Our modular network switch stands in data-centre racks and is cooled by a hot-swap fan tray at its rear, which draws air through the cards and blows it into the aisle. We need that tray. One technician must be able to replace it with an ordinary screwdriver while the switch runs, plugging into a live supply without burning the contacts. A second tray bridges the gap.

The tray hides three cards, so it must show good or faulty for each of them and for itself. It must cool the switch with one fan stopped until it is replaced. It is a middle-priced product: reliability comes first, but cost counts. We expect 3,000 a year.

The bay stands upright. Heights below are measured down from the top pair of mounting threads, sideways positions from the centreline, and depths from the chassis mounting face.

| Item | Target or limit |
|---|---|
| Bay opening | 924 × 152 mm, top edge at 12.5; 75 deep |
| Deeper pocket | top 35 mm of bay, clear to 152 deep |
| Panel space; threads | 962 × 152 mm; four M4 on 947 × 94 |
| Chassis connector, 14-way blind-mate, 50 N | 26 down, 56.6 right, face 152 deep; up to 0.5 mm out |
| Bushes for 6 mm pins, same face | 22.5 down; 33 right and 56 left |
| Shielding | bay's spring fingers touch both long sides |
| Projection into aisle | ≤ 45 mm |
| Mass | ≤ 9 kg |
| Heat; intake air | 8 kW; ≤ 35 °C |
| Air rise | ≤ 20 K; ≤ 25 K with one fan stopped |
| Chassis resistance | 250 Pa at 330 l/s |
| Feed | 48 V DC, ≤ 15 A |
| Force to push home | ≤ 100 N |
| Each hand hold | 250 N pull; room 25 deep, 90 wide |
| Safety | 12 mm finger reaches no blade |
| Front air openings | ≤ 6.5 mm in any direction |
| Swap | ≤ 3 minutes |

The designer's answer:

**Moving 8 kW through a 150 mm slot**

I start with the air. At about 55 °C exhaust air weighs 1.08 kg/m³, so a 20 K rise needs 8000 / (1.08 × 1005 × 20) = 0.369 m³/s. The chassis resists that flow with 250 × (369/330)² = 313 Pa. Any fan with a blocked pressure near 300 Pa is therefore out, whatever its free flow.

The bay is 152 mm wide, so the largest standard frame that fits between two sheet walls is 140 mm. Six at a pitch of 144 take 860 mm and leave the top end for electronics. Seven 120 mm fans also fit, and losing one would hurt less, but their frames cover 1,008 cm² against 1,176 cm². Two 38 mm fans in series would give more pressure, but they are 76 mm deep before any sheet metal, and the bay has 75.

I choose a 140 × 38 fan of 48 V and 100 W, rated 330 CFM free (156 l/s) and 900 Pa blocked. With a straight line between those points, scaled to warm air, six fans settle against the chassis at about 430 l/s, a 17 K rise, with the loss in the tray's own grille and guard still to be added. With one stopped, air also leaks back through it. I estimate 20 K. Flaps would stop that leak but add moving parts, and 25 K is allowed, so I leave them out.

The fans bolt to a bulkhead of 1.2 mm steel, their frames tight against it so that outlet air cannot slip back round them. Bolting them to the front grille would hang 6 × 0.6 = 3.6 kg on the weakest sheet. The bulkhead also holds the fans' outlet faces 13.9 mm behind the grille.

**Reaching a connector 152 mm back**

The bay is shallow, but the connector is far behind it. A flying lead would need a hand in the chassis. Instead, a narrow housing at the top end runs back to 139 mm from the front face, while the rest of the body is 68 deep. A tray turned end for end cannot go in, as the housing meets the shallow part of the bay.

The body has 1 mm of play each way in the bay. Two 6 mm guide pins with tips tapered to 2.5 mm take up 1.75 mm. Their full diameter reaches 30 mm from the housing's rear wall and the connector's shroud 26 mm, so the pins are 4 mm into their bushes first. The connector's neck then floats 1 mm in a slot, against a chassis error of 0.5 mm. The slot is open at one side: the connector slides in, and the body's wall closes it. Mating force goes into the housing's rear wall, not into the board.

Contact lengths set the sequence: return 9 mm, supply 7.5, signals 6, and the enable and presence contacts 4.5. On the way out, enable parts 3 mm before the supply, so the board must switch the load off within that travel. Four supply contacts share 605 W / 48 V = 12.6 A, or 3.2 A each against a 9 A rating.

The control board stands on the housing's end wall, in the switch's exhaust air. It ramps up the fan supply, fuses each branch, sets speeds and watches the tachometers. Its breaker has no active current limit: a hard fault trips the tray and it restarts. The branch fuses must clear first, or one shorted fan stops all six; that has to be worked out. A small lamp board on the bulkhead drives four green and red pairs through light pipes. Neither board's circuit is in the model yet.

**A front that breathes, shields and gets pulled**

The front needs small holes and much open area. Hexagons 5 mm across flats at a pitch of 5.77 are 5.8 mm corner to corner and 75% open. The webs are 0.77 mm, and for punching I want the sheet no thicker than about one web, so the faceplate is 0.8 mm steel. In 1.2 mm sheet with 1.2 mm webs, the same holes would be only 65% open. The price is a soft grille: I estimate that a 100 N push with a 30 mm pad leaves a dent of about 0.6 mm. The inlet guard only keeps fingers out, so it is punched in the body's 1.2 mm back with 8 mm hexagons, also 75% open.

A tray 960 mm long needs two hands. One handle sits on the solid lamp end. The other cannot go at the far end, where the last fan fills the width, so it stands over the joint between fans five and six, on a solid strip 19 mm wide. Both are die-cast aluminium with a bar 7.5 thick and about 17 wide. At 250 N the bending moment is at most 250 × 107 / 4 = 6,700 N·mm, about 45 MPa, well below the alloy's yield of roughly 160. Behind each handle screw a 3 mm steel plate spreads the load to within 1.5 mm of the faceplate's bend.

With 50 N to mate and about 20 N of sliding friction, I draw no ejector levers; they are needed if the spring fingers drag more than 30 N. Four captive M4 screws, floating 0.5 mm, fit the chassis threads. Behind each ear a 1.2 mm flange stops on the chassis and squeezes a 1.8 mm conductive foam strip by a third.

**Making and putting together**

At 3,000 a year, turret punching and a press brake suit the five sheet pieces, without hard tooling for each. All are galvanised steel. Only the faceplate is powder coated, with its earth faces masked. The long walls stay bare zinc for the spring fingers, and every screw through them is a flush M3 into a tapped collar, so no head catches. The notch's cut edge might, so the fingers' places have to be checked against it. Handles are worth a die at 6,000 a year. Guide pins are turned from hexagon bar, and backing plates are blanked. Foam and insulating film are die cut. The two circuit boards are FR4, machine placed and soldered. Fans, connector, captive screws, light pipes and fasteners are bought.

Three groups are built on the bench: the faceplate with screws, pipes, handles and foam; the bulkhead with lamp board, fans and tied leads; and the housing with pins, connector and control board. The bulkhead goes into the body first, then the housing, which traps the connector. The leads are plugged in through the housing's open side before its cover goes on. The faceplate closes the front, and last the far end wall is screwed to the long walls.

**Against the brief**

- Bay: met. The body is 922 × 150 and ends 66 mm behind the mounting face. The housing, with its screw heads, takes 29.4 mm of the 35 mm pocket.
- Panel space and threads: met, 960 × 150 with screws on 947 × 94.
- Connector and bushes: positions met; 1 mm float against 0.5 mm.
- Projection: met, 40 mm from the mounting face. Mass: met, 7.3 kg.
- Air rise: 17 K, and 20 K with one fan stopped, by estimate without grille and guard. That is within the limits but above the 15 K entered in the program; to be tested in a chassis.
- Feed: met, 12.6 A. Live plugging: to be tested.
- Push home: about 70 N before the spring fingers' drag, a figure to be asked of the buyer; to be tested.
- Hand holds: room met, 30.5 deep and 102 wide at its narrowest. The handle bar carries 250 N on paper; the thin faceplate round it is to be tested.
- Finger safety: met. The guard's holes are 9.2 mm corner to corner, and a notch in the body's rear edge is 10.5 mm at its narrowest.
- Front air openings: met, 5.8 mm. Shielding also relies on the fingers and on seams with screws 151 mm apart; to be tested.
- Lamps: eight pipes are drawn, a green and a red for the tray and for each card; the LEDs are still to be placed.
- Swap in 3 minutes: to be tested. Each screw needs about seven turns of a screwdriver.
- Reliability: not shown; the fan maker's life figure for 55 °C air is needed.
- Cost: not costed; quotes are still to be had.

Other weak spots are the light pipes, which grip only 0.8 mm of sheet, the thin-walled M3 collars, and the control board's power switch. I estimate that the switch runs near 85 °C in still air at 55 °C, so it is measured on the first article, as are the pipes' grip and the collars' stripping torque.

design.py (build123d, millimetres) builds the pieces and their assembly, and ends with product, the parts list, where each made piece names the folder of its shop programs. Its other words: bodies: what moves as one, the first standing still; joins: how the copies of a body hold; joints: a tree, each at 0 in the pose drawn; stops: copies that meet at the end of a range; cables: drawn only; order: each copy with the way it comes from, and how far; show: about six seconds of the product at work; slack: loose by nature, but captive; hosted: borne by the machine named in part_of; part_of: the larger machine; in_place: wound, tied or threaded where it sits; yearly: how many are made in a year; spec: the ratings, loads, sizes and flows of such a product; tools: tool points with their payload.

FILE: design.py
"""Six-fan hot-swap tray for a modular core switch, lying on a long side."""
from math import degrees, radians, tan

from build123d import *
from build123d.topology import SkipClean


# Sheet: the faceplate is as thin as its honeycomb's webs; every bend has an inside radius of one thickness
T, FACE_T = 1.2, 0.8
BEND, FACE_BEND = 2 * T, 2 * FACE_T
RELIEF, GAP, GRIP = 2, 0.2, 0.1             # bend relief, gap between sheets, oversize of pressed-in parts
LIP, LIP_SCREW = 12.8, 8.2                  # screwed flanges: height, and height of the screw
COLLAR_H = {T: 1.2, FACE_T: 1}              # M3 tapped collars in each gauge
CSK_D, CSK_HOLE = 5, 3.3                    # their countersinks
M3, M4, M4_CLEAR, STANDOFF_D = 3, 4, 4.5, 4.2

# Faceplate
LENGTH, HEIGHT, EAR_R = 960, 150, 1.5
MID = HEIGHT / 2
INNER = MID - T - GAP                       # half the width over the lips that slide between the body's walls
GRILLE = dict(firsts=[83, 808], columns=[141, 27], rows=24, flats=5, dx=5, dy=5.77)     # 75% open
CAPTIVE_IN, CAPTIVE_SPAN, CAPTIVE_HOLE, CAPTIVE_STROKE = 6.5, 94, 6.4, 5
CAPTIVE_FLOAT = 0.5
CAPTIVES = [(x, MID + s * CAPTIVE_SPAN / 2) for x in (CAPTIVE_IN, LENGTH - CAPTIVE_IN) for s in (-1, 1)]
LAMP_XS, LAMP_ZS, PIPE_D, PIPE_L = (31.5, 36.7), (48, 78, 88.3, 98.6), 2.8, 6
LAMPS = [(x, z) for z in LAMP_ZS for x in LAMP_XS]

# A flange behind each ear bears on the chassis, and stops the gasket in its slot at a third squeezed
EAR_SET, EAR_HOLE, SLOT_W, SLOT_L = 1, 5.5, 7, 80
GASKET_W, GASKET_L, GASKET_T, GASKET_R, GASKET_IN = 5, 77, 1.8, 1, 8

# Handles
HANDLE_XS, HANDLE_L, HANDLE_W, HANDLE_H = (70, 797), 136, 18, 38
HANDLE_BAR, HANDLE_FOOT, HANDLE_LEAN, HANDLE_R, HANDLE_INNER_R, HANDLE_EDGE_R = 7.5, 10.5, 18, 9, 4, 0.8
HANDLE_LEG, HANDLE_KNEE, HANDLE_DRAFT = 7, 12.5, 1
HANDLE_SPAN, HANDLE_DRILL, HANDLE_TAP, TAP_DRILL = 122, 11.5, 10, 3.3
FINGER_R, FOOT_CORE_DEPTH = 1.5, 9.5
BACKING_L, BACKING_W, BACKING_T, BACKING_R = 24, 19, 3, 2
HANDLE_SCREWS = [(x, MID + s * HANDLE_SPAN / 2) for x in HANDLE_XS for s in (-1, 1)]

# Fans: standard 140 x 38 frame, holes on a 124.5 square
FAN, FAN_HOLES, FAN_PITCH, FAN_FIRST = 140, 124.5, 144, 148
FAN_DEPTH, FAN_SCREW_L = 38, 50
FAN_XS = [FAN_FIRST + i * FAN_PITCH for i in range(6)]
FAN_BOLTS = [(x + i * FAN_HOLES / 2, MID + k * FAN_HOLES / 2) for x in FAN_XS for i in (-1, 1) for k in (-1, 1)]
THROAT, HUB_D, HUB_T, SPINDLE_D, GUARD_RINGS = 133, 84, 4, 12, (50.5, 59)
WINDOW_FLATS, WINDOW_D = 134, 148
VOLTS, FAN_WATTS = 48, 100

# Body and end housing; the long walls stay bare and smooth as lands for the bay's shielding fingers
BODY_X0, BODY_X1, DEPTH = 20, 942, 68
FACE_X0, FACE_X1 = BODY_X0 + RELIEF, BODY_X1 - RELIEF       # the faceplate's lips
FRONT = FACE_T + GAP                        # where the walls end behind the faceplate
TOWER_X1, TOWER_Y, CHEEK_R = 46, 139, 3
CHEEK_X1 = TOWER_X1 + GAP - RELIEF
END_WALL_H, COVER_HOLE = TOWER_X1 - T - BODY_X0, 3.8
LAMP_EAR, FAR_EAR = BODY_X0 + T, LENGTH - BODY_X1 + T       # from each end wall's inner face to the faceplate's end
NOTCH_X0, NOTCH_X1, NOTCH_Y, NOTCH_DROP = 58, 76, 57, 5
TOOLING_XS, TOOLING_Y, TOOLING_D = (62.5, 75.5), 19, 3.3
INLET = dict(firsts=[x - 64 for x in FAN_XS], columns=[17] * len(FAN_XS), rows=15, flats=8, dx=8, dy=9.24)      # finger guard inside the chassis's shield, 75% open

# Fan plate
PLATE_Y, PLATE_X0, PLATE_X1, PLATE_LIP_X0 = 13.5, BODY_X0 + T + GAP, BODY_X1 - T - GAP, BODY_X0 + LIP + RELIEF
FAN_Y = PLATE_Y + T
TIE_Y, TAB_W, TAB_Y, BRIDGE_L, BRIDGE_H, LEAD_D = 59, 28, 66, 18, 3, 3
TIE_XS, TIE_Z, BRIDGE_W = [64, *FAN_XS], MID - INNER + BRIDGE_H, 3 * LEAD_D

# Flush M3 screws through the top and bottom walls
FACE_SCREW_XS = [28 + 151 * i for i in range(7)]
PLATE_SCREW_XS = [93 + 166 * i for i in range(6)]
END_SCREW_YS, COVER_SCREW_YS, END_LIP_Y0 = (57, 125), (80, 125), 16
FAR_SCREW_Y, FAR_LIP_L = 40, 24
WALL_SCREWS = {"face": [(x, LIP_SCREW) for x in FACE_SCREW_XS],
               "plate": [(x, PLATE_Y + LIP_SCREW) for x in PLATE_SCREW_XS],
               "end": [(BODY_X0 + LIP_SCREW, y) for y in END_SCREW_YS],
               "cover": [(TOWER_X1 - LIP_SCREW, y) for y in COVER_SCREW_YS],
               "far": [(BODY_X1 - LIP_SCREW, FAR_SCREW_Y)]}

# Control board on the end wall: y along the tray's depth, z about its middle
PCB, PCB_HOLE, PCB_R = 1.6, 3.2, 2
BOARD_Y0, BOARD_Y1, BOARD_H, BOARD_LIFT = 17, 92, 134, 6
BOARD_HOLES = [(23, -61), (23, 61), (59, -61), (86, 61), (61, -1)]
BOARD_TOP = BODY_X0 + BOARD_LIFT + PCB
INLET_HEADER_Z, LAMP_HEADER, PEG_D, PLUG_PITCH = 21, (86, 47), 3, 4.2           # all headers lie at its rear edge, under the housing's cover
FAN_PEGS = [(BOARD_Y1 - 4.6, -58.5 + 11.5 * i) for i in range(6)]               # Micro-Fit 43045
INLET_PEGS = [(BOARD_Y1 - 6.6, INLET_HEADER_Z + s * 3 * PLUG_PITCH) for s in (-1, 1)]      # Mini-Fit 5569
FILM_T, FILM_HOLE = 0.5, 5

# Chassis connector at the housing's top corner, and a harness from it to the board
PLUG_X, PLUG_W, PLUG_H, PLUG_DEPTH = 32.5, 34, 21, 26
SHROUD_DEPTH, SHROUD_WALL, FUNNEL = 12, 2, 1.5
# Its neck floats in a slot of the connector wall, which the body's top cheek closes
NECK_W, NECK_H, NECK_L, KEEPER_H, KEEPER_T, PLUG_FLOAT = 32, 10, T + 0.3, 17, 2.4, 1
PLUG_Z = INNER - PLUG_FLOAT - NECK_W / 2
PLUG_SLOT = (NECK_W + 2 * (PLUG_FLOAT + GAP), NECK_H + 2 * (PLUG_FLOAT + GAP))
PLUG_TWIST = degrees(2 * PLUG_FLOAT / NECK_W)
CONTACTS = ["VIN", "VIN", "ENABLE", "SDA", "SCL", "GND", "GND",
            "VIN", "VIN", "ALERT", "SLOT", "PRESENT", "GND", "GND"]
CONTACT_AT = [((row - 0.5) * PLUG_PITCH, (i - 3) * PLUG_PITCH) for row in range(2) for i in range(7)]
CONTACT_L, SIGNAL_L = {"GND": 9, "VIN": 7.5, "ENABLE": 4.5, "PRESENT": 4.5}, 6   # return first, then supply and signals, sense last

# Guide pins: they key the tray, and are 4 into their bushes at full diameter before the shroud meets its mate
PIN_X, PIN_ZS, PIN_D, PIN_L, PIN_TIP_D, PIN_TAPER = 29, (-56, 33), 6, 35, 2.5, 5
PIN_AF, PIN_HEX_L, PIN_STUD_L, PIN_CHAMFER, PIN_HOLE, WASHER_T = 8, 3, 9, 0.5, 4.2, 0.8

# Lamp board on the fan plate: x along the tray, z about its middle
LAMP_BOARD_X0, LAMP_BOARD_X1, LAMP_BOARD_H, LAMP_LIFT = 25, 61, 76, 5
LAMP_HOLES = [(52, -32), (52, 32)]
LAMP_PLUG, LAMP_WINDOW = (55, 0), (9, 16)

BOTTOM = (Align.CENTER, Align.CENTER, Align.MIN)


# Sheet features. A piece's web lies on z = 0 and its flanges rise toward +z.

def panel(x0, x1, y0, y1, mode=Mode.ADD):
    with Locations((x0, y0)):
        Rectangle(x1 - x0, y1 - y0, align=Align.MIN, mode=mode)


def flange(x0, x1, edge, height, turn=0, t=T):
    """A bend and its flange from x0 to x1 with the outer face at y = edge, turned about z."""
    bend = 2 * t
    with BuildPart() as part:
        with BuildSketch(Plane.YZ.offset(x0)):
            panel(abs(edge) - bend, abs(edge), 0, bend)
            with Locations((abs(edge) - bend, bend)):
                Circle(bend, mode=Mode.INTERSECT)
                Circle(t, mode=Mode.SUBTRACT)
            if height > bend:
                panel(abs(edge) - t, abs(edge), bend, height)
        extrude(amount=x1 - x0)
        if edge < 0:
            mirror(about=Plane.XZ, mode=Mode.REPLACE)
    return Rot(0, 0, turn) * part.part


def screwed_lip(x0, x1, edge, screw_xs, t=T):
    """A flange with tapped M3 collars drawn inward."""
    with BuildPart() as lip:
        add(flange(x0, x1, edge, LIP, t=t))
        with Locations(Plane.XZ.offset(-edge)), Locations([(x, LIP_SCREW) for x in screw_xs]):
            Cylinder((M3 + t) / 2, t + COLLAR_H[t], align=BOTTOM)
            Cylinder(M3 / 2, t + COLLAR_H[t], align=BOTTOM, mode=Mode.SUBTRACT)
    return lip.part


def screwed_lips(x0, x1, screw_xs, t=T):
    """Two of them that fit between the body's walls."""
    lip = screwed_lip(x0, x1, INNER, screw_xs, t)
    return [lip, lip.mirror(Plane.XZ)]


def ear_flange(half, reach):
    """Turns out of an end wall behind the faceplate's ear, with holes for the captive screws and the gasket's slot."""
    with BuildPart() as ear:
        add(flange(-half, half, BEND, reach - EAR_SET))
        with BuildSketch(Plane.XZ.offset(-BEND)):
            with Locations([(s * CAPTIVE_SPAN / 2, reach - CAPTIVE_IN) for s in (-1, 1)]):
                Circle(EAR_HOLE / 2)
            with Locations((0, reach - GASKET_IN)):
                Rectangle(SLOT_L, SLOT_W)
        extrude(amount=T, mode=Mode.SUBTRACT)
    return ear.part


def honeycomb(blank, height, t, firsts, columns, rows, flats, dx, dy):
    """Fields of hexagonal holes in a web of this height; every second column is one hole shorter."""
    corner = flats / 3 ** 0.5
    half = [(0, -flats / 2), (corner / 2, -flats / 2), (corner, 0), (corner / 2, flats / 2), (0, flats / 2)]
    hexagon = half[1:4] + [(-u, -v) for u, v in half[1:4]]
    long, short = ([(k - (n - 1) / 2) * dy for k in range(n)] for n in (rows, rows - 1))

    def edge(x, side):                      # up the web, round one side of a long column
        return [(x, -height / 2), *[(x + side * u, y + v) for y in long for u, v in half], (x, height / 2)]

    def sheet(outline, holes=()):
        return Solid.extrude(Face(Wire.make_polygon(outline), [Wire.make_polygon(hole) for hole in holes]), (0, 0, t))

    fields, strips = [], []
    for first, count in zip(firsts, columns):
        fields.append(sheet(edge(first + (count - 1) * dx, 1) + edge(first, -1)[::-1]))
        for x in (first + i * dx for i in range(1, count, 2)):
            strips.append(sheet(edge(x + dx, -1) + edge(x - dx, 1)[::-1], [[(x + u, y + v) for u, v in hexagon] for y in short]))
    border = blank.cut(*fields)
    with SkipClean():
        return border.fuse(*strips, glue=True)


# Made pieces

def make_faceplate():
    with BuildPart() as faceplate:
        with BuildSketch():
            with Locations((LENGTH / 2, 0)):
                RectangleRounded(LENGTH, HEIGHT, EAR_R)
            panel(BODY_X0, BODY_X1, INNER - FACE_BEND, MID, Mode.SUBTRACT)
            panel(BODY_X0, BODY_X1, -MID, FACE_BEND - INNER, Mode.SUBTRACT)
            with Locations([(x, s * INNER) for x in (BODY_X0 + RELIEF / 2, BODY_X1 - RELIEF / 2) for s in (-1, 1)]):
                Rectangle(RELIEF, 2 * FACE_BEND + FACE_T, mode=Mode.SUBTRACT)
            for d, places in ((CAPTIVE_HOLE, CAPTIVES), (PIPE_D, LAMPS), (M4_CLEAR, HANDLE_SCREWS)):
                with Locations([(x, MID - z) for x, z in places]):
                    Circle(d / 2, mode=Mode.SUBTRACT)
        extrude(amount=FACE_T)
        add(screwed_lips(FACE_X0, FACE_X1, FACE_SCREW_XS, FACE_T))
    return honeycomb(faceplate.part, 2 * (INNER - FACE_BEND), FACE_T, **GRILLE)


def make_body():
    """Top and bottom walls, far end wall, and the back, which is the inlet guard."""
    x0, x1, wall_h = TOWER_X1 + GAP, BODY_X1 - BEND, DEPTH - FRONT
    half, screw = INNER - BEND, DEPTH - FAR_SCREW_Y
    with BuildPart() as body:
        with BuildSketch(Plane.XZ.offset(-MID)) as wall:
            panel(BODY_X0, BODY_X1, BEND, wall_h)
            panel(BODY_X0, CHEEK_X1, DEPTH - TOWER_Y, BEND)
            fillet(wall.vertices().group_by(Axis.Y)[0], CHEEK_R)
        extrude(amount=T)
        add(flange(x0, x1 - T, MID, BEND))
        with Locations(Plane.XZ.offset(-MID)), Locations([(x, DEPTH - y) for row in WALL_SCREWS.values() for x, y in row]):
            Cone(CSK_D / 2, CSK_HOLE / 2, (CSK_D - CSK_HOLE) / 2, align=BOTTOM, mode=Mode.SUBTRACT)
            Cylinder(CSK_HOLE / 2, T, align=BOTTOM, mode=Mode.SUBTRACT)
        mirror(about=Plane.XZ)
        with BuildSketch():
            panel(x0, x1, BEND - MID, MID - BEND)
            panel(x1 - T, x1, half, MID, Mode.SUBTRACT)
            panel(x1 - T, x1, -MID, -half, Mode.SUBTRACT)
        extrude(amount=T)
        add(flange(-half, half, BODY_X1, DEPTH - FACE_T - BEND, -90))
        add(inward(BODY_X1 - T, 0, DEPTH - FACE_T - BEND) * ear_flange(half, FAR_EAR))
        far_wall = Plane((BODY_X1, 0, 0), (0, 0, 1), (-1, 0, 0))        # its lips are screwed to the long walls
        add([far_wall * lip for lip in screwed_lips(screw - FAR_LIP_L / 2, screw + FAR_LIP_L / 2, [screw])])
        with BuildSketch(Plane.XZ.offset(-MID)):                        # notch and tooling holes in the top
            panel(NOTCH_X0, NOTCH_X1, 0, DEPTH - NOTCH_Y)
            with Locations([(x, DEPTH - TOOLING_Y) for x in TOOLING_XS]):
                Circle(TOOLING_D / 2)
        extrude(amount=NOTCH_DROP, mode=Mode.SUBTRACT)
    return honeycomb(body.part, 2 * (MID - BEND), T, **INLET)


def make_fan_plate():
    """The bulkhead that carries the fans and parts the inlet side from the outlet side."""
    with BuildSketch() as window:
        Circle(WINDOW_D / 2)
        Rectangle(WINDOW_FLATS, WINDOW_FLATS, mode=Mode.INTERSECT)
    with BuildPart() as plate:
        with BuildSketch():
            panel(PLATE_X0, PLATE_X1, BEND - INNER, INNER - BEND)
            with Locations([(x, 0) for x in FAN_XS]):
                add(window.sketch, mode=Mode.SUBTRACT)
            with Locations([(x, MID - z) for x, z in FAN_BOLTS]):       # 140 mm fan seats
                Circle(M4_CLEAR / 2, mode=Mode.SUBTRACT)
            with Locations(LAMP_HOLES):
                Circle(STANDOFF_D / 2, mode=Mode.SUBTRACT)
            with Locations(LAMP_PLUG):
                Rectangle(*LAMP_WINDOW, mode=Mode.SUBTRACT)
        extrude(amount=T)
        add(screwed_lips(PLATE_LIP_X0, PLATE_X1, PLATE_SCREW_XS))
        with BuildSketch(Plane.XZ.offset(-INNER)):                      # tabs for the harness, which stop at the body's back
            for x in TIE_XS:
                panel(x - TAB_W / 2, x + TAB_W / 2, LIP, TAB_Y - PLATE_Y)
                with Locations((x, TIE_Y - PLATE_Y)):
                    Rectangle(BRIDGE_L, BRIDGE_W, mode=Mode.SUBTRACT)
        extrude(amount=T)
        with BuildSketch(Plane.XY.offset(TIE_Y - PLATE_Y)):             # lanced bridges for the ties
            with Locations([(x, INNER) for x in TIE_XS]):
                ramp = [(BRIDGE_L / 2, 0), (BRIDGE_L / 2 - BRIDGE_H, -BRIDGE_H), (BRIDGE_H - BRIDGE_L / 2, -BRIDGE_H), (-BRIDGE_L / 2, 0)]
                Polygon(*ramp, *[(u, v - T) for u, v in reversed(ramp)], align=None)
        extrude(amount=BRIDGE_W / 2, both=True)
    return plate.part


def make_end_housing():
    """The lamp end's wall and the connector wall; x runs along the tray's depth."""
    half = INNER - BEND
    with BuildPart() as housing:
        with BuildSketch():
            panel(FACE_T + BEND, TOWER_Y - BEND, -half, half)
            with Locations(BOARD_HOLES):
                Circle(STANDOFF_D / 2, mode=Mode.SUBTRACT)
        extrude(amount=T)
        add(screwed_lips(END_LIP_Y0, TOWER_Y - BEND - RELIEF, END_SCREW_YS))
        add(Plane((FACE_T + BEND, 0, T), (0, -1, 0), (0, 0, -1)) * ear_flange(half, LAMP_EAR))
        add(flange(T - half, half - T, TOWER_Y, END_WALL_H - BEND, -90))
        rim = Plane((TOWER_Y, 0, END_WALL_H - BEND), (0, -1, 0), (-1, 0, 0))
        add(rim * screwed_lip(T - half, half - T, BEND, [-z for z in PIN_ZS]))      # screwed to the cover beside each guide pin
        with BuildSketch(Plane((TOWER_Y, 0, -BODY_X0), (0, 1, 0), (-1, 0, 0))):
            with Locations((PLUG_Z, -PLUG_X)):
                Rectangle(*PLUG_SLOT)
            with Locations([(z, -PIN_X) for z in PIN_ZS]):
                Circle(PIN_HOLE / 2)
        extrude(amount=T, mode=Mode.SUBTRACT)
    return housing.part


def make_cover():
    """Closes the end housing's inner side and props the connector wall; x runs along the tray's depth."""
    with BuildPart() as cover:
        with BuildSketch():
            panel(DEPTH + GAP, TOWER_Y, BEND - INNER, INNER - BEND)
            with Locations([(TOWER_Y - LIP_SCREW, -z) for z in PIN_ZS]):
                Circle(COVER_HOLE / 2, mode=Mode.SUBTRACT)
        extrude(amount=T)
        add(screwed_lips(DEPTH + GAP, TOWER_Y - BEND - RELIEF, COVER_SCREW_YS))
    return cover.part


def handle_blank():
    """The handle's outside, with the opening still filled; its feet stand on z = 0."""
    with BuildPart() as blank:
        with BuildSketch(Plane.XZ) as side:
            Trapezoid(HANDLE_L, HANDLE_H, 90 - HANDLE_LEAN, align=(Align.CENTER, Align.MIN))
            fillet(side.vertices().group_by(Axis.Y)[-1], HANDLE_R)
        extrude(amount=HANDLE_W, both=True)
        with BuildSketch(Plane.YZ):
            Trapezoid(HANDLE_W, HANDLE_H + 1, 90 - HANDLE_DRAFT, align=(Align.CENTER, Align.MIN))
        extrude(amount=HANDLE_L, both=True, mode=Mode.INTERSECT)
        fillet([e for e in blank.edges() if e.center().Z > 1 and abs(e.center().Y) > 1], HANDLE_EDGE_R)
    return blank.part


def handle_opening():
    under = HANDLE_H - HANDLE_BAR
    knee, top = ((HANDLE_L / 2 - HANDLE_LEG - z * tan(radians(HANDLE_LEAN)), z) for z in (HANDLE_KNEE, under))
    side = [(HANDLE_L / 2 - HANDLE_FOOT, 0), knee, top]
    with BuildSketch(Plane.XZ) as opening:
        Polygon(*side, *[(-x, z) for x, z in reversed(side)], align=None)
        fillet(opening.vertices().group_by(Axis.Y)[-1], HANDLE_INNER_R)
        fillet(opening.vertices().group_by(Axis.Y)[1], 4 * HANDLE_INNER_R)
    return opening.sketch


def handle_casting():
    opening = handle_opening()
    with BuildPart() as casting:
        add(handle_blank())
        extrude(opening, amount=HANDLE_W, both=True, mode=Mode.SUBTRACT)
        fillet([e for e in casting.edges(Select.NEW) if e.center().Z > 1 and abs(e.center().Y) > 1], FINGER_R)
        with BuildPart(mode=Mode.SUBTRACT) as cores:                    # pockets in the feet and leads for the drill
            with BuildSketch():
                with GridLocations(HANDLE_SPAN + 1, 11.5, 2, 2):
                    SlotOverall(4.5, 3.4)
                with GridLocations(HANDLE_SPAN, 0, 2, 1):
                    Circle(1.6)
            extrude(amount=FOOT_CORE_DEPTH, taper=3.2)
            fillet(cores.edges().group_by(Axis.Z)[-1], 0.8)
    return casting.part


def make_handle():
    with BuildPart() as handle:
        add(handle_casting())
        with GridLocations(HANDLE_SPAN, 0, 2, 1):
            Hole(M4 / 2, HANDLE_TAP)
            Hole(TAP_DRILL / 2, HANDLE_DRILL)
    return handle.part


def make_backing_plate():  # spreads a handle's sideways load over the faceplate
    with BuildPart() as plate:
        with BuildSketch():
            RectangleRounded(BACKING_L, BACKING_W, BACKING_R)
            Circle(M4_CLEAR / 2, mode=Mode.SUBTRACT)
        extrude(amount=BACKING_T)
    return plate.part


def make_guide_pin():
    """The hexagon's underside lies on z = 0; the M4 stud below it is plain where the wall's hole centres it."""
    with BuildPart() as pin:
        with BuildSketch(Plane.XZ):
            Polygon((0, -PIN_STUD_L), (M4 / 2 - PIN_CHAMFER, -PIN_STUD_L), (M4 / 2, PIN_CHAMFER - PIN_STUD_L),
                    (M4 / 2, 0), (PIN_D / 2, 0), (PIN_D / 2, PIN_L - PIN_TAPER), (PIN_TIP_D / 2, PIN_L), (0, PIN_L), align=None)
        revolve(axis=Axis.Z)
        with BuildSketch():
            RegularPolygon(PIN_AF / 2, 6, major_radius=False)
        extrude(amount=PIN_HEX_L)
    return pin.part


def make_control_board():
    with BuildPart() as board:
        with BuildSketch():
            with Locations(((BOARD_Y0 + BOARD_Y1) / 2, 0)):
                RectangleRounded(BOARD_Y1 - BOARD_Y0, BOARD_H, PCB_R)
            for d, places in ((PCB_HOLE, BOARD_HOLES), (PEG_D, FAN_PEGS + INLET_PEGS)):
                with Locations(places):
                    Circle(d / 2, mode=Mode.SUBTRACT)
        extrude(amount=PCB)
    return board.part


def make_lamp_board():
    with BuildPart() as board:
        with BuildSketch():
            with Locations(((LAMP_BOARD_X0 + LAMP_BOARD_X1) / 2, 0)):
                RectangleRounded(LAMP_BOARD_X1 - LAMP_BOARD_X0, LAMP_BOARD_H, PCB_R)
            with Locations(LAMP_HOLES):
                Circle(PCB_HOLE / 2, mode=Mode.SUBTRACT)
        extrude(amount=PCB)
    return board.part


def make_insulator():  # film under the control board
    with BuildPart() as film:
        with BuildSketch():
            with Locations(((BOARD_Y0 + BOARD_Y1) / 2, 0)):
                RectangleRounded(BOARD_Y1 - BOARD_Y0, BOARD_H, PCB_R)
            with Locations(BOARD_HOLES):
                Circle(FILM_HOLE / 2, mode=Mode.SUBTRACT)
        extrude(amount=FILM_T)
    return film.part


def make_gasket():  # shielding strip behind each ear
    with BuildPart() as gasket:
        with BuildSketch():
            RectangleRounded(GASKET_W, GASKET_L, GASKET_R)
        extrude(amount=GASKET_T)
    return gasket.part

# Bought pieces

def make_fan_frame():
    """The outlet face lies on z = 0: motor hub, swept vanes and guard rings."""
    with BuildPart() as frame:
        with BuildSketch(Plane.XY, Plane.XY.offset(FAN_DEPTH - 8)):
            RectangleRounded(FAN, FAN, 6)
        extrude(amount=8)
        Cylinder(FAN / 2 - 1, FAN_DEPTH, align=BOTTOM)
        with GridLocations(FAN_HOLES, FAN_HOLES, 2, 2):
            Cylinder(4.5, FAN_DEPTH, align=BOTTOM)
            Hole(M4_CLEAR / 2)
        Hole(THROAT / 2)
        with BuildPart(mode=Mode.SUBTRACT):
            Cone(WINDOW_D / 2, THROAT / 2, 7, align=BOTTOM)
            Box(WINDOW_FLATS, WINDOW_FLATS, 7, align=BOTTOM, mode=Mode.INTERSECT)
        with BuildSketch():
            for r in reversed(GUARD_RINGS):
                Circle(r + 0.9)
                Circle(r - 0.9, mode=Mode.SUBTRACT)
            Circle(HUB_D / 2)
            with PolarLocations(HUB_D / 2 - 1, 12), Locations(Rot(0, 0, -35)):
                Rectangle(39, 1.6, align=(Align.MIN, Align.CENTER))
            Rectangle(FAN - 2, FAN - 2, mode=Mode.INTERSECT)
            with PolarLocations(31, 2, start_angle=81, angular_range=81, endpoint=True):    # lead windows
                RectangleRounded(10, 22, 2, mode=Mode.SUBTRACT)
        extrude(amount=HUB_T)
        Cylinder(SPINDLE_D / 2, FAN_DEPTH - 8, align=BOTTOM)
    return frame.part


def make_fan_rotor():
    middle = (HUB_T + FAN_DEPTH) / 2
    with BuildPart() as blade:
        for r, chord, slope in ((HUB_D / 2 - 8, 36, 48), (THROAT / 2, 48, 32)):
            with BuildSketch(Plane.YZ.offset(r)), Locations((0, middle)):
                Rectangle(chord, 1.8, rotation=slope)
        loft()
        Cylinder(THROAT / 2 - 1, FAN_DEPTH, align=BOTTOM, mode=Mode.INTERSECT)
    with BuildPart() as rotor:
        with Locations((0, 0, HUB_T + 1)):
            Cylinder(HUB_D / 2 - 1, FAN_DEPTH - HUB_T - 2, align=BOTTOM)
        with PolarLocations(0, 7):
            add(blade.part)
        Cylinder(SPINDLE_D / 2 + 0.05, FAN_DEPTH - 7.8, align=BOTTOM, mode=Mode.SUBTRACT)
    return rotor.part


def make_ferrule():
    """The captive screw's fixed part; the panel's face is z = 0."""
    shank = (CAPTIVE_HOLE + GRIP) / 2       # its knurl and clinch groove are drawn as a plain oversize
    bore = M4 / 2 + CAPTIVE_FLOAT
    with BuildPart() as ferrule:
        with BuildSketch(Plane.XZ):
            Polygon((bore, -FACE_T), (shank, -FACE_T), (shank, 0), (5.25, 0), (5.25, 1.5), (3.7, 1.5), (3.7, 10),
                    (bore, 10), (bore, 9), (3.3, 9), (3.3, 1), (bore, 1), align=None)
        revolve(axis=Axis.Z)
    return ferrule.part


def make_captive_screw():
    """Knob and M4 screw, lifted by the spring inside until its tip is flush with the ear's flange."""
    rim, tip = 1.5 + CAPTIVE_STROKE, -FACE_T - T
    with BuildPart() as screw:
        with BuildSketch(Plane.XZ):
            Polygon((0, tip), (M4 / 2, tip), (M4 / 2, 8), (2.8, 8), (2.8, 9), (M4 / 2, 9), (M4 / 2, 15.2), (4.2, 15.2), (4.2, rim),
                    (4.6, rim), (5.25, 12), (5.25, 17), (4.25, 18.5), (0, 18.5), align=None)
        revolve(axis=Axis.Z)
        with Locations((0, 0, 18.5)):
            Box(5, 1, 5, mode=Mode.SUBTRACT)
            Box(1, 5, 5, mode=Mode.SUBTRACT)
    return screw.part


def make_light_pipe():  # its crush ribs are drawn as a plain oversize
    with BuildPart() as pipe:
        Cylinder(1.65, 0.4, align=BOTTOM)
        with Locations((0, 0, -PIPE_L)):
            Cylinder((PIPE_D + GRIP) / 2, PIPE_L, align=BOTTOM)
    return pipe.part


def make_connector():
    """The housing's back lies on z = 0, and the shroud's funnel opens toward +z."""
    floor = PLUG_DEPTH - SHROUD_DEPTH
    with BuildPart() as plug:
        with BuildSketch():
            RectangleRounded(PLUG_H, PLUG_W, 1)
        extrude(amount=PLUG_DEPTH)
        with Locations((0, 0, floor)):
            Box(PLUG_H - 2 * SHROUD_WALL, PLUG_W - 2 * SHROUD_WALL, SHROUD_DEPTH, align=BOTTOM, mode=Mode.SUBTRACT)
        chamfer(plug.faces().sort_by(Axis.Z)[-1].inner_wires()[0].edges(), FUNNEL)
        with Locations((0, 0, -NECK_L - KEEPER_T)):                     # neck, and the keeper behind the wall
            Box(NECK_H, NECK_W, NECK_L + KEEPER_T, align=BOTTOM)
            Box(KEEPER_H, NECK_W, KEEPER_T, align=BOTTOM)
        for (x, y), net in zip(CONTACT_AT, CONTACTS):
            with Locations((x, y, floor)):
                Cylinder(0.8, CONTACT_L.get(net, SIGNAL_L), align=BOTTOM)
    return plug.part


def make_cable_tie():  # a closed band without its ratchet head
    """Drawn tight round a bridge and the six leads; the bridge's underside is y = 0."""
    with BuildPart() as tie:
        with BuildSketch(), Locations((0, T / 2 + LEAD_D)):
            RectangleRounded(BRIDGE_W + 2, T + 2 * LEAD_D + 2, 1)
            Rectangle(BRIDGE_W, T + 2 * LEAD_D, mode=Mode.SUBTRACT)
        extrude(amount=1.25, both=True)
    return tie.part


def make_pan_screw(d, length, head_d, head_h):
    with BuildPart() as screw:
        Cylinder(head_d / 2, head_h, align=BOTTOM)
        fillet(screw.edges().sort_by(Axis.Z)[-1], head_h / 2)
        with Locations((0, 0, -length)):
            Cylinder(d / 2, length, align=BOTTOM)
        with Locations((0, 0, head_h)):
            Box(d, d / 5, head_h, mode=Mode.SUBTRACT)
            Box(d / 5, d, head_h, mode=Mode.SUBTRACT)
    return screw.part


def make_fan_screw():
    """JIS B1111 truss head, 9.4 x 2.5."""
    with BuildPart() as screw:
        with BuildSketch(Plane.XZ):
            with BuildLine():
                Polyline((0, 2.5), (0, -FAN_SCREW_L), (M4 / 2, -FAN_SCREW_L), (M4 / 2, 0), (4.7, 0), (4.7, 0.5))
                TangentArc((0, 2.5), (4.7, 0.5), tangent=(1, 0))
            make_face()
        revolve(axis=Axis.Z)
        with Locations((0, 0, 2.5)):
            Box(M4, 0.8, 3.6, mode=Mode.SUBTRACT)
            Box(0.8, M4, 3.6, mode=Mode.SUBTRACT)
    return screw.part


def make_flush_screw():
    """M3 x 4 with a small countersunk head, whose top is z = 0."""
    with BuildPart() as screw:
        with BuildSketch(Plane.XZ):
            Polygon((0, 0), (CSK_D / 2, 0), (M3 / 2, (M3 - CSK_D) / 2), (M3 / 2, -4), (0, -4), align=None)
        revolve(axis=Axis.Z)
        Box(2.6, 0.6, 2, mode=Mode.SUBTRACT)
        Box(0.6, 2.6, 2, mode=Mode.SUBTRACT)
    return screw.part


def make_lock_nut():
    with BuildPart() as nut:
        with BuildSketch():
            RegularPolygon(3.5, 6, major_radius=False)
        extrude(amount=3.2)
        Cylinder(3.3, 5, align=BOTTOM)
        Hole(M4 / 2)
    return nut.part


def make_washer():
    with BuildPart() as washer:
        Cylinder(4.5, WASHER_T, align=BOTTOM)
        Hole(2.15)
    return washer.part


def make_standoff(length):  # its clinch head is left off
    with BuildPart() as standoff:
        Cylinder(STANDOFF_D / 2, length, align=BOTTOM)
        Hole(M3 / 2)
    return standoff.part


def rearward(x, y, z):
    return Location((x, y, z), (-90, 0, 0))


def forward(x, y, z):
    return Location((x, y, z), (90, 0, 0))


def inward(x, y, z):
    return Location(Plane((x, y, z), (0, 1, 0), (1, 0, 0)))


if __name__ == "__main__":
    handle, frame, rotor, ferrule, captive = make_handle(), make_fan_frame(), make_fan_rotor(), make_ferrule(), make_captive_screw()
    pipe, pin, gasket, tie, flush, nut = make_light_pipe(), make_guide_pin(), make_gasket(), make_cable_tie(), make_flush_screw(), make_lock_nut()
    fan_screw, handle_screw, board_screw = make_fan_screw(), make_pan_screw(M4, 12, 8, 3.1), make_pan_screw(M3, 6, 5.6, 2.4)
    cover_screw, backing, washer = make_pan_screw(M3, 4, 5.6, 2.4), make_backing_plate(), make_washer()
    board_standoff, lamp_standoff = make_standoff(BOARD_LIFT), make_standoff(LAMP_LIFT)
    lamp_y = FAN_Y - LAMP_LIFT
    assembly = Compound(children=[
        forward(0, DEPTH, MID) * make_body(),  # Body-1
        rearward(0, 0, MID) * make_faceplate(),  # Faceplate-1
        rearward(0, PLATE_Y, MID) * make_fan_plate(),  # Fan plate-1
        inward(BODY_X0, 0, MID) * make_end_housing(),  # End housing-1
        inward(TOWER_X1, 0, MID) * Rot(180, 0, 0) * make_cover(),  # Housing cover-1
        *[forward(x, 0, MID) * Rot(0, 0, 90) * handle for x in HANDLE_XS],  # Handle
        *[rearward(x, FACE_T, z) * backing for x, z in HANDLE_SCREWS],  # Backing plate
        *[rearward(x, FACE_T + BACKING_T, z) * handle_screw for x, z in HANDLE_SCREWS],  # Handle screw
        *[forward(x, 0, z) * ferrule for x, z in CAPTIVES],  # Ferrule
        *[forward(x, 0, z) * captive for x, z in CAPTIVES],  # Captive screw
        *[forward(x, 0, z) * pipe for x, z in LAMPS],  # Light pipe
        *[rearward(x, FACE_T, MID) * gasket for x in (GASKET_IN, LENGTH - GASKET_IN)],  # Gasket
        *[rearward(x, FAN_Y, MID) * frame for x in FAN_XS],  # Fan frame
        *[rearward(x, FAN_Y, MID) * rotor for x in FAN_XS],  # Fan rotor
        *[forward(x, PLATE_Y, z) * fan_screw for x, z in FAN_BOLTS],  # Fan screw
        *[rearward(x, FAN_Y + FAN_DEPTH, z) * nut for x, z in FAN_BOLTS],  # Fan nut
        *[inward(x, TIE_Y, TIE_Z) * tie for x in TIE_XS],  # Cable tie
        *[forward(x, FAN_Y, MID + z) * lamp_standoff for x, z in LAMP_HOLES],  # Lamp standoff
        forward(0, lamp_y, MID) * make_lamp_board(),  # Lamp board-1
        *[forward(x, lamp_y - PCB, MID + z) * board_screw for x, z in LAMP_HOLES],  # Lamp screw
        *[inward(BODY_X0, y, MID + z) * board_standoff for y, z in BOARD_HOLES],  # Board standoff
        inward(BODY_X0 + T, 0, MID) * make_insulator(),  # Insulator-1
        inward(BOARD_TOP - PCB, 0, MID) * make_control_board(),  # Control board-1
        rearward(PLUG_X, TOWER_Y, MID + PLUG_Z) * make_connector(),  # Chassis connector-1
        *[inward(BOARD_TOP, y, MID + z) * board_screw for y, z in BOARD_HOLES],  # Board screw
        *[rearward(PIN_X, TOWER_Y, MID + z) * pin for z in PIN_ZS],  # Guide pin
        *[forward(PIN_X, TOWER_Y - T, MID + z) * washer for z in PIN_ZS],  # Pin washer
        *[forward(PIN_X, TOWER_Y - T - WASHER_T, MID + z) * nut for z in PIN_ZS],  # Pin nut
        *[inward(TOWER_X1, TOWER_Y - LIP_SCREW, MID + z) * cover_screw for z in PIN_ZS],  # Cover screw
        *[Location((x, y, z), (tilt, 0, 0)) * flush for row in WALL_SCREWS.values() for x, y in row for z, tilt in ((HEIGHT, 0), (0, 180))],  # Wall screw
    ])


def copies(name, count, first=1):
    return [f"{name}-{i}" for i in range(first, first + count)]


def put(names, way, travel=30):
    return {"put": names, "from": way, "travel": travel}


def wall_screws(row):
    """Two steps: that row's screws from above and from below."""
    before = sum(len(WALL_SCREWS[key]) for key in list(WALL_SCREWS)[:list(WALL_SCREWS).index(row)])
    names = copies("Wall screw", 2 * len(WALL_SCREWS[row]), 2 * before + 1)
    return [put(names[::2], UP, 10), put(names[1::2], [0, 0, -1], 10)]


def cable(d, finish, first, *way, start="tray"):
    return {"d": d, "finish": finish, "through": [[start, *first], *[["tray", *point] for point in way]]}


def fan_lead(i):
    """Four-core lead, supply and return in 20 AWG: out of the frame, through the ties and under the fan nuts into the end housing, and up to its header."""
    side, z = (i % 3 - 1) * LEAD_D, TIE_Z + T + (1.5 - i // 3) * LEAD_D
    x, mouth, top = TOWER_X1 - 8 + side, BOARD_TOP + 3.7, MID + FAN_PEGS[i][1]
    run = [point for tie in FAN_XS[i::-1] for point in ((tie, z), (tie - FAN / 2, z - BRIDGE_H))] + [(TIE_XS[0], z), (TIE_XS[0] - TAB_W / 2, z)]
    return cable(LEAD_D, "black plastic", ([FAN_XS[i] + 45, FAN_Y + FAN_DEPTH, 9], TO_REAR),
                 *[([along, TIE_Y + side, up], TO_LAMPS) for along, up in run],
                 ([x, DEPTH + 4, z], TO_REAR), ([x, BOARD_Y1 + 12, z - LEAD_D / 2], TO_REAR), ([x, BOARD_Y1 + 20 + 2 * i, (z + top) / 2], UP),
                 ([mouth, BOARD_Y1 + 12, top], TO_FRONT), ([mouth, BOARD_Y1, top], TO_FRONT))


def harness_wire(x, y):
    """18 AWG from a contact to the board's inlet header, in an S that lets the connector float."""
    return cable(2, "black plastic", ([PLUG_X + x, TOWER_Y - NECK_L - KEEPER_T, MID + PLUG_Z - y], TO_FRONT),
                 *[([PLUG_X + x, BOARD_Y1 + out, MID + INLET_HEADER_Z - y], TO_FRONT) for out in (10, 0)], start="connector")


TO_FRONT, TO_REAR, TO_LAMPS, TO_FANS, UP = [0, -1, 0], [0, 1, 0], [-1, 0, 0], [1, 0, 0], [0, 0, 1]
FANS, SCREWS = range(1, len(FAN_XS) + 1), range(1, len(CAPTIVES) + 1)
FAN_UNIT = f"fan {FAN} x {FAN} x {FAN_DEPTH} {VOLTS} V {FAN_WATTS} W 330 CFM 900 Pa, soft start, PWM and tachometer, supply wires 20 AWG, signal wires 26 AWG"
CAPTIVE_UNIT = f"captive panel screw M4, float {CAPTIVE_FLOAT}, spring-loaded, knurled self-clinching ferrule for sheet from {FACE_T}"
GALVANISED = {"material": "galvanised steel DX51D", "finish": "zinc steel"}

product = {
    "name": "Switch chassis fan tray",
    "yearly": 3000,
    "part_of": "modular network switch chassis",
    "pieces": {
        "Body": {"folder": "body", **GALVANISED},
        "Faceplate": {"folder": "faceplate", "material": GALVANISED["material"], "finish": "#2a282a paint"},
        "Fan plate": {"folder": "fan_plate", **GALVANISED},
        "End housing": {"folder": "end_housing", **GALVANISED},
        "Housing cover": {"folder": "cover", **GALVANISED},
        "Handle": {"folder": "handle", "material": "aluminium A380", "finish": "#c2c2c8 paint"},
        "Backing plate": {"folder": "backing_plate", "material": "steel DC01", "finish": "zinc steel"},
        "Guide pin": {"folder": "guide_pin", "material": "free-cutting steel 11SMnPb30", "finish": "zinc steel"},
        "Control board": {"folder": "control_board", "material": "FR4", "finish": "green plastic"},
        "Lamp board": {"folder": "lamp_board", "material": "FR4", "finish": "green plastic"},
        "Insulator": {"folder": "insulator", "material": "PC V0", "finish": "black plastic"},
        "Gasket": {"folder": "gasket", "material": "foam", "finish": "grey foam"},   # conductive foam
        "Fan frame": {"bought": FAN_UNIT, "material": "aluminium A380", "finish": "#928b89 paint", "grams": 330},
        "Fan rotor": {"bought": FAN_UNIT, "material": "PBT-GF30 V0", "finish": "black plastic", "grams": 270},
        "Ferrule": {"bought": CAPTIVE_UNIT, "material": "stainless steel 304", "finish": "stainless steel", "grams": 2},
        "Captive screw": {"bought": CAPTIVE_UNIT, "material": "cold-heading steel C10C", "finish": "blackened steel", "grams": 6, "hosted": True},
        "Light pipe": {"bought": f"press-in light pipe {PIPE_D} x {PIPE_L} with crush ribs", "material": "PC", "finish": "clear", "grams": 0.05},
        "Chassis connector": {"bought": f"blind-mate drawer connector 2 x 7, slide-in panel mount, float {PLUG_FLOAT}, sequenced crimp contacts of 9 A, 50 N to mate",
                              "material": "PBT-GF30 V0", "finish": "white plastic", "grams": 24},
        "Cable tie": {"bought": "cable tie 2.5 x 100", "material": "PA6", "finish": "black plastic", "grams": 0.2},
        "Wall screw": {"bought": "countersunk screw M3x4, small head 5 x 1, cross recess, with locking patch", "material": "cold-heading steel C10C", "finish": "zinc steel", "grams": 0.3,
                       "threads": [{"male": True, "d": M3, "pitch": 0.5, "from": [0, 0, -1], "to": [0, 0, -4]}]},
        "Fan screw": {"bought": f"truss head screw JIS B1111 M4x{FAN_SCREW_L}, cross recess", "material": "stainless steel 304", "finish": "stainless steel", "grams": 4.7,
                      "threads": [{"male": True, "d": M4, "pitch": 0.7, "from": [0, 0, -1], "to": [0, 0, -FAN_SCREW_L]}]},
        "Fan nut": {"bought": "ISO10511 M4"},
        "Pin nut": {"bought": "ISO10511 M4"},
        "Pin washer": {"bought": "ISO7089 M4"},
        "Handle screw": {"bought": "ISO7045 M4x12 with locking patch"},
        "Cover screw": {"bought": "ISO7045 M3x4 with locking patch"},
        "Board screw": {"bought": "ISO7045 M3x6 with locking patch"},
        "Lamp screw": {"bought": "ISO7045 M3x6 with locking patch"},
        "Board standoff": {"bought": f"STANDOFF M3x{BOARD_LIFT}"},
        "Lamp standoff": {"bought": f"STANDOFF M3x{LAMP_LIFT}"},
    },
    "bodies": {"tray": ["Body-1"], "connector": ["Chassis connector-1"],
               **{f"rotor {i}": [f"Fan rotor-{i}"] for i in FANS}, **{f"screw {i}": [f"Captive screw-{i}"] for i in SCREWS}},
    # Ferrules and standoffs are self-clinching, gaskets and insulator self-adhesive
    "joins": [*[[name, "Faceplate-1", "press"] for name in copies("Ferrule", 4) + copies("Light pipe", 8)],
              *[[name, "Faceplate-1", "glue"] for name in copies("Gasket", 2)],
              *[[name, "Fan plate-1", "press"] for name in copies("Lamp standoff", 2)],
              *[[name, "Fan plate-1", "tie"] for name in copies("Cable tie", 7)],
              *[[name, "End housing-1", "press"] for name in copies("Board standoff", 5)],
              ["Insulator-1", "End housing-1", "glue"]],
    # A captive screw's stroke is about seven turns in the chassis's M4 thread, and its own spring lifts it back;
    # of the connector's float only the twist is a joint
    "joints": [*[{"name": f"fan {i}", "type": "hinge", "on": "tray", "moves": f"rotor {i}", "at": [x, FAN_Y, MID], "axis": TO_REAR} for i, x in zip(FANS, FAN_XS)],
               *[{"name": f"captive {i}", "type": "turn-slide", "on": "tray", "moves": f"screw {i}", "at": [x, 0, z], "axis": TO_REAR,
                  "range": [0, CAPTIVE_STROKE]} for i, (x, z) in zip(SCREWS, CAPTIVES)],
               {"name": "float", "type": "hinge", "on": "tray", "moves": "connector", "at": [PLUG_X, TOWER_Y, MID + PLUG_Z], "axis": TO_REAR,
                "range": [-PLUG_TWIST, PLUG_TWIST], "slack": True}],
    "stops": [{"joint": f"captive {i}.slide", "at": at, "between": [f"Captive screw-{i}", f"Ferrule-{i}"]} for i in SCREWS for at in (0, CAPTIVE_STROKE)],
    # Each cable ends in a plug that is not drawn
    "cables": [*[fan_lead(i) for i in range(len(FAN_XS))], *[harness_wire(x, y) for x, y in CONTACT_AT],
               cable(3, "grey plastic", ([LAMP_PLUG[0], FAN_Y - LAMP_LIFT, MID + LAMP_PLUG[1]], TO_REAR),
                     ([TOWER_X1 - 5, DEPTH, MID + LAMP_HEADER[1]], TO_REAR), ([BOARD_TOP, LAMP_HEADER[0], MID + LAMP_HEADER[1]], TO_LAMPS))],
    "order": [
        {"group": "front", "steps": [
            {"put": ["Faceplate-1"]},
            *[put([f"Ferrule-{i}", f"Captive screw-{i}"], TO_FRONT) for i in SCREWS],
            put(copies("Light pipe", 8), TO_FRONT), put(copies("Handle", 2), TO_FRONT),
            put(copies("Backing plate", 4), TO_REAR), put(copies("Handle screw", 4), TO_REAR), put(copies("Gasket", 2), TO_REAR)]},
        {"group": "fans", "steps": [
            {"put": ["Fan plate-1"]},
            put(copies("Lamp standoff", 2), TO_REAR), put(["Lamp board-1"], TO_FRONT), put(copies("Lamp screw", 2), TO_FRONT),
            *[{"put": [f"Fan frame-{i}", f"Fan rotor-{i}"], "path": [[0, 0, 1], [0, 60, 0]]} for i in FANS],
            put(copies("Fan screw", 24), TO_FRONT, 55), put(copies("Fan nut", 24), TO_REAR),
            {"put": copies("Cable tie", 7), "in_place": "tied"}]},
        {"group": "control", "steps": [
            {"put": ["End housing-1"]},
            put(copies("Guide pin", 2), TO_REAR), *[{"put": copies(name, 2), "path": [[0, -20, 0], [30, 0, 0]]} for name in ("Pin washer", "Pin nut")],
            put(copies("Board standoff", 5), TO_LAMPS), put(["Insulator-1"], TO_FANS), put(["Chassis connector-1"], UP, 40),
            put(["Control board-1"], TO_FANS), put(copies("Board screw", 5), TO_FANS)]},
        {"put": ["Body-1"]},
        put(["@fans"], TO_FRONT, 80), *wall_screws("plate"),
        put(["@control"], TO_LAMPS, 40), *wall_screws("end"),           # then the leads are plugged, before the cover goes on
        put(["Housing cover-1"], TO_FANS), *wall_screws("cover"), put(copies("Cover screw", 2), TO_FANS, 10),
        put(["@front"], TO_FRONT), *wall_screws("face"), *wall_screws("far")],
    "show": [{"move": {f"captive {i}.{way}": to for i in SCREWS for way, to in (("slide", CAPTIVE_STROKE), ("turn", 720))}, "seconds": 1.5},
             {"light": True, "seconds": 0.5},
             {"move": {f"fan {i}": 2880 for i in FANS}, "seconds": 4, "steady": True}],
    "spec": {"size": [LENGTH, HANDLE_H + TOWER_Y + PIN_L, HEIGHT], "grams": 7300, "volts": VOLTS, "watts": len(FANS) * FAN_WATTS + 5,
             "mates": [["Fan plate-1", "fan 140 seat"], ["Fan frame-1", "fan 140"]],
             "swap": {"pull": TO_FRONT, "grip": "Handle-1", "tools": True, "undo": copies("Captive screw", 4)},     # both handles are pulled
             "floats": {"Chassis connector-1": PLUG_FLOAT},
             "air": {"in": TO_REAR, "watts": 8000, "rise": 15},
             "ambient": 55,                                             # the boards stand in the chassis's exhaust air
             "loads": [{"on": name, "newtons": 250, "way": TO_FRONT} for name in copies("Handle", 2)]},
}
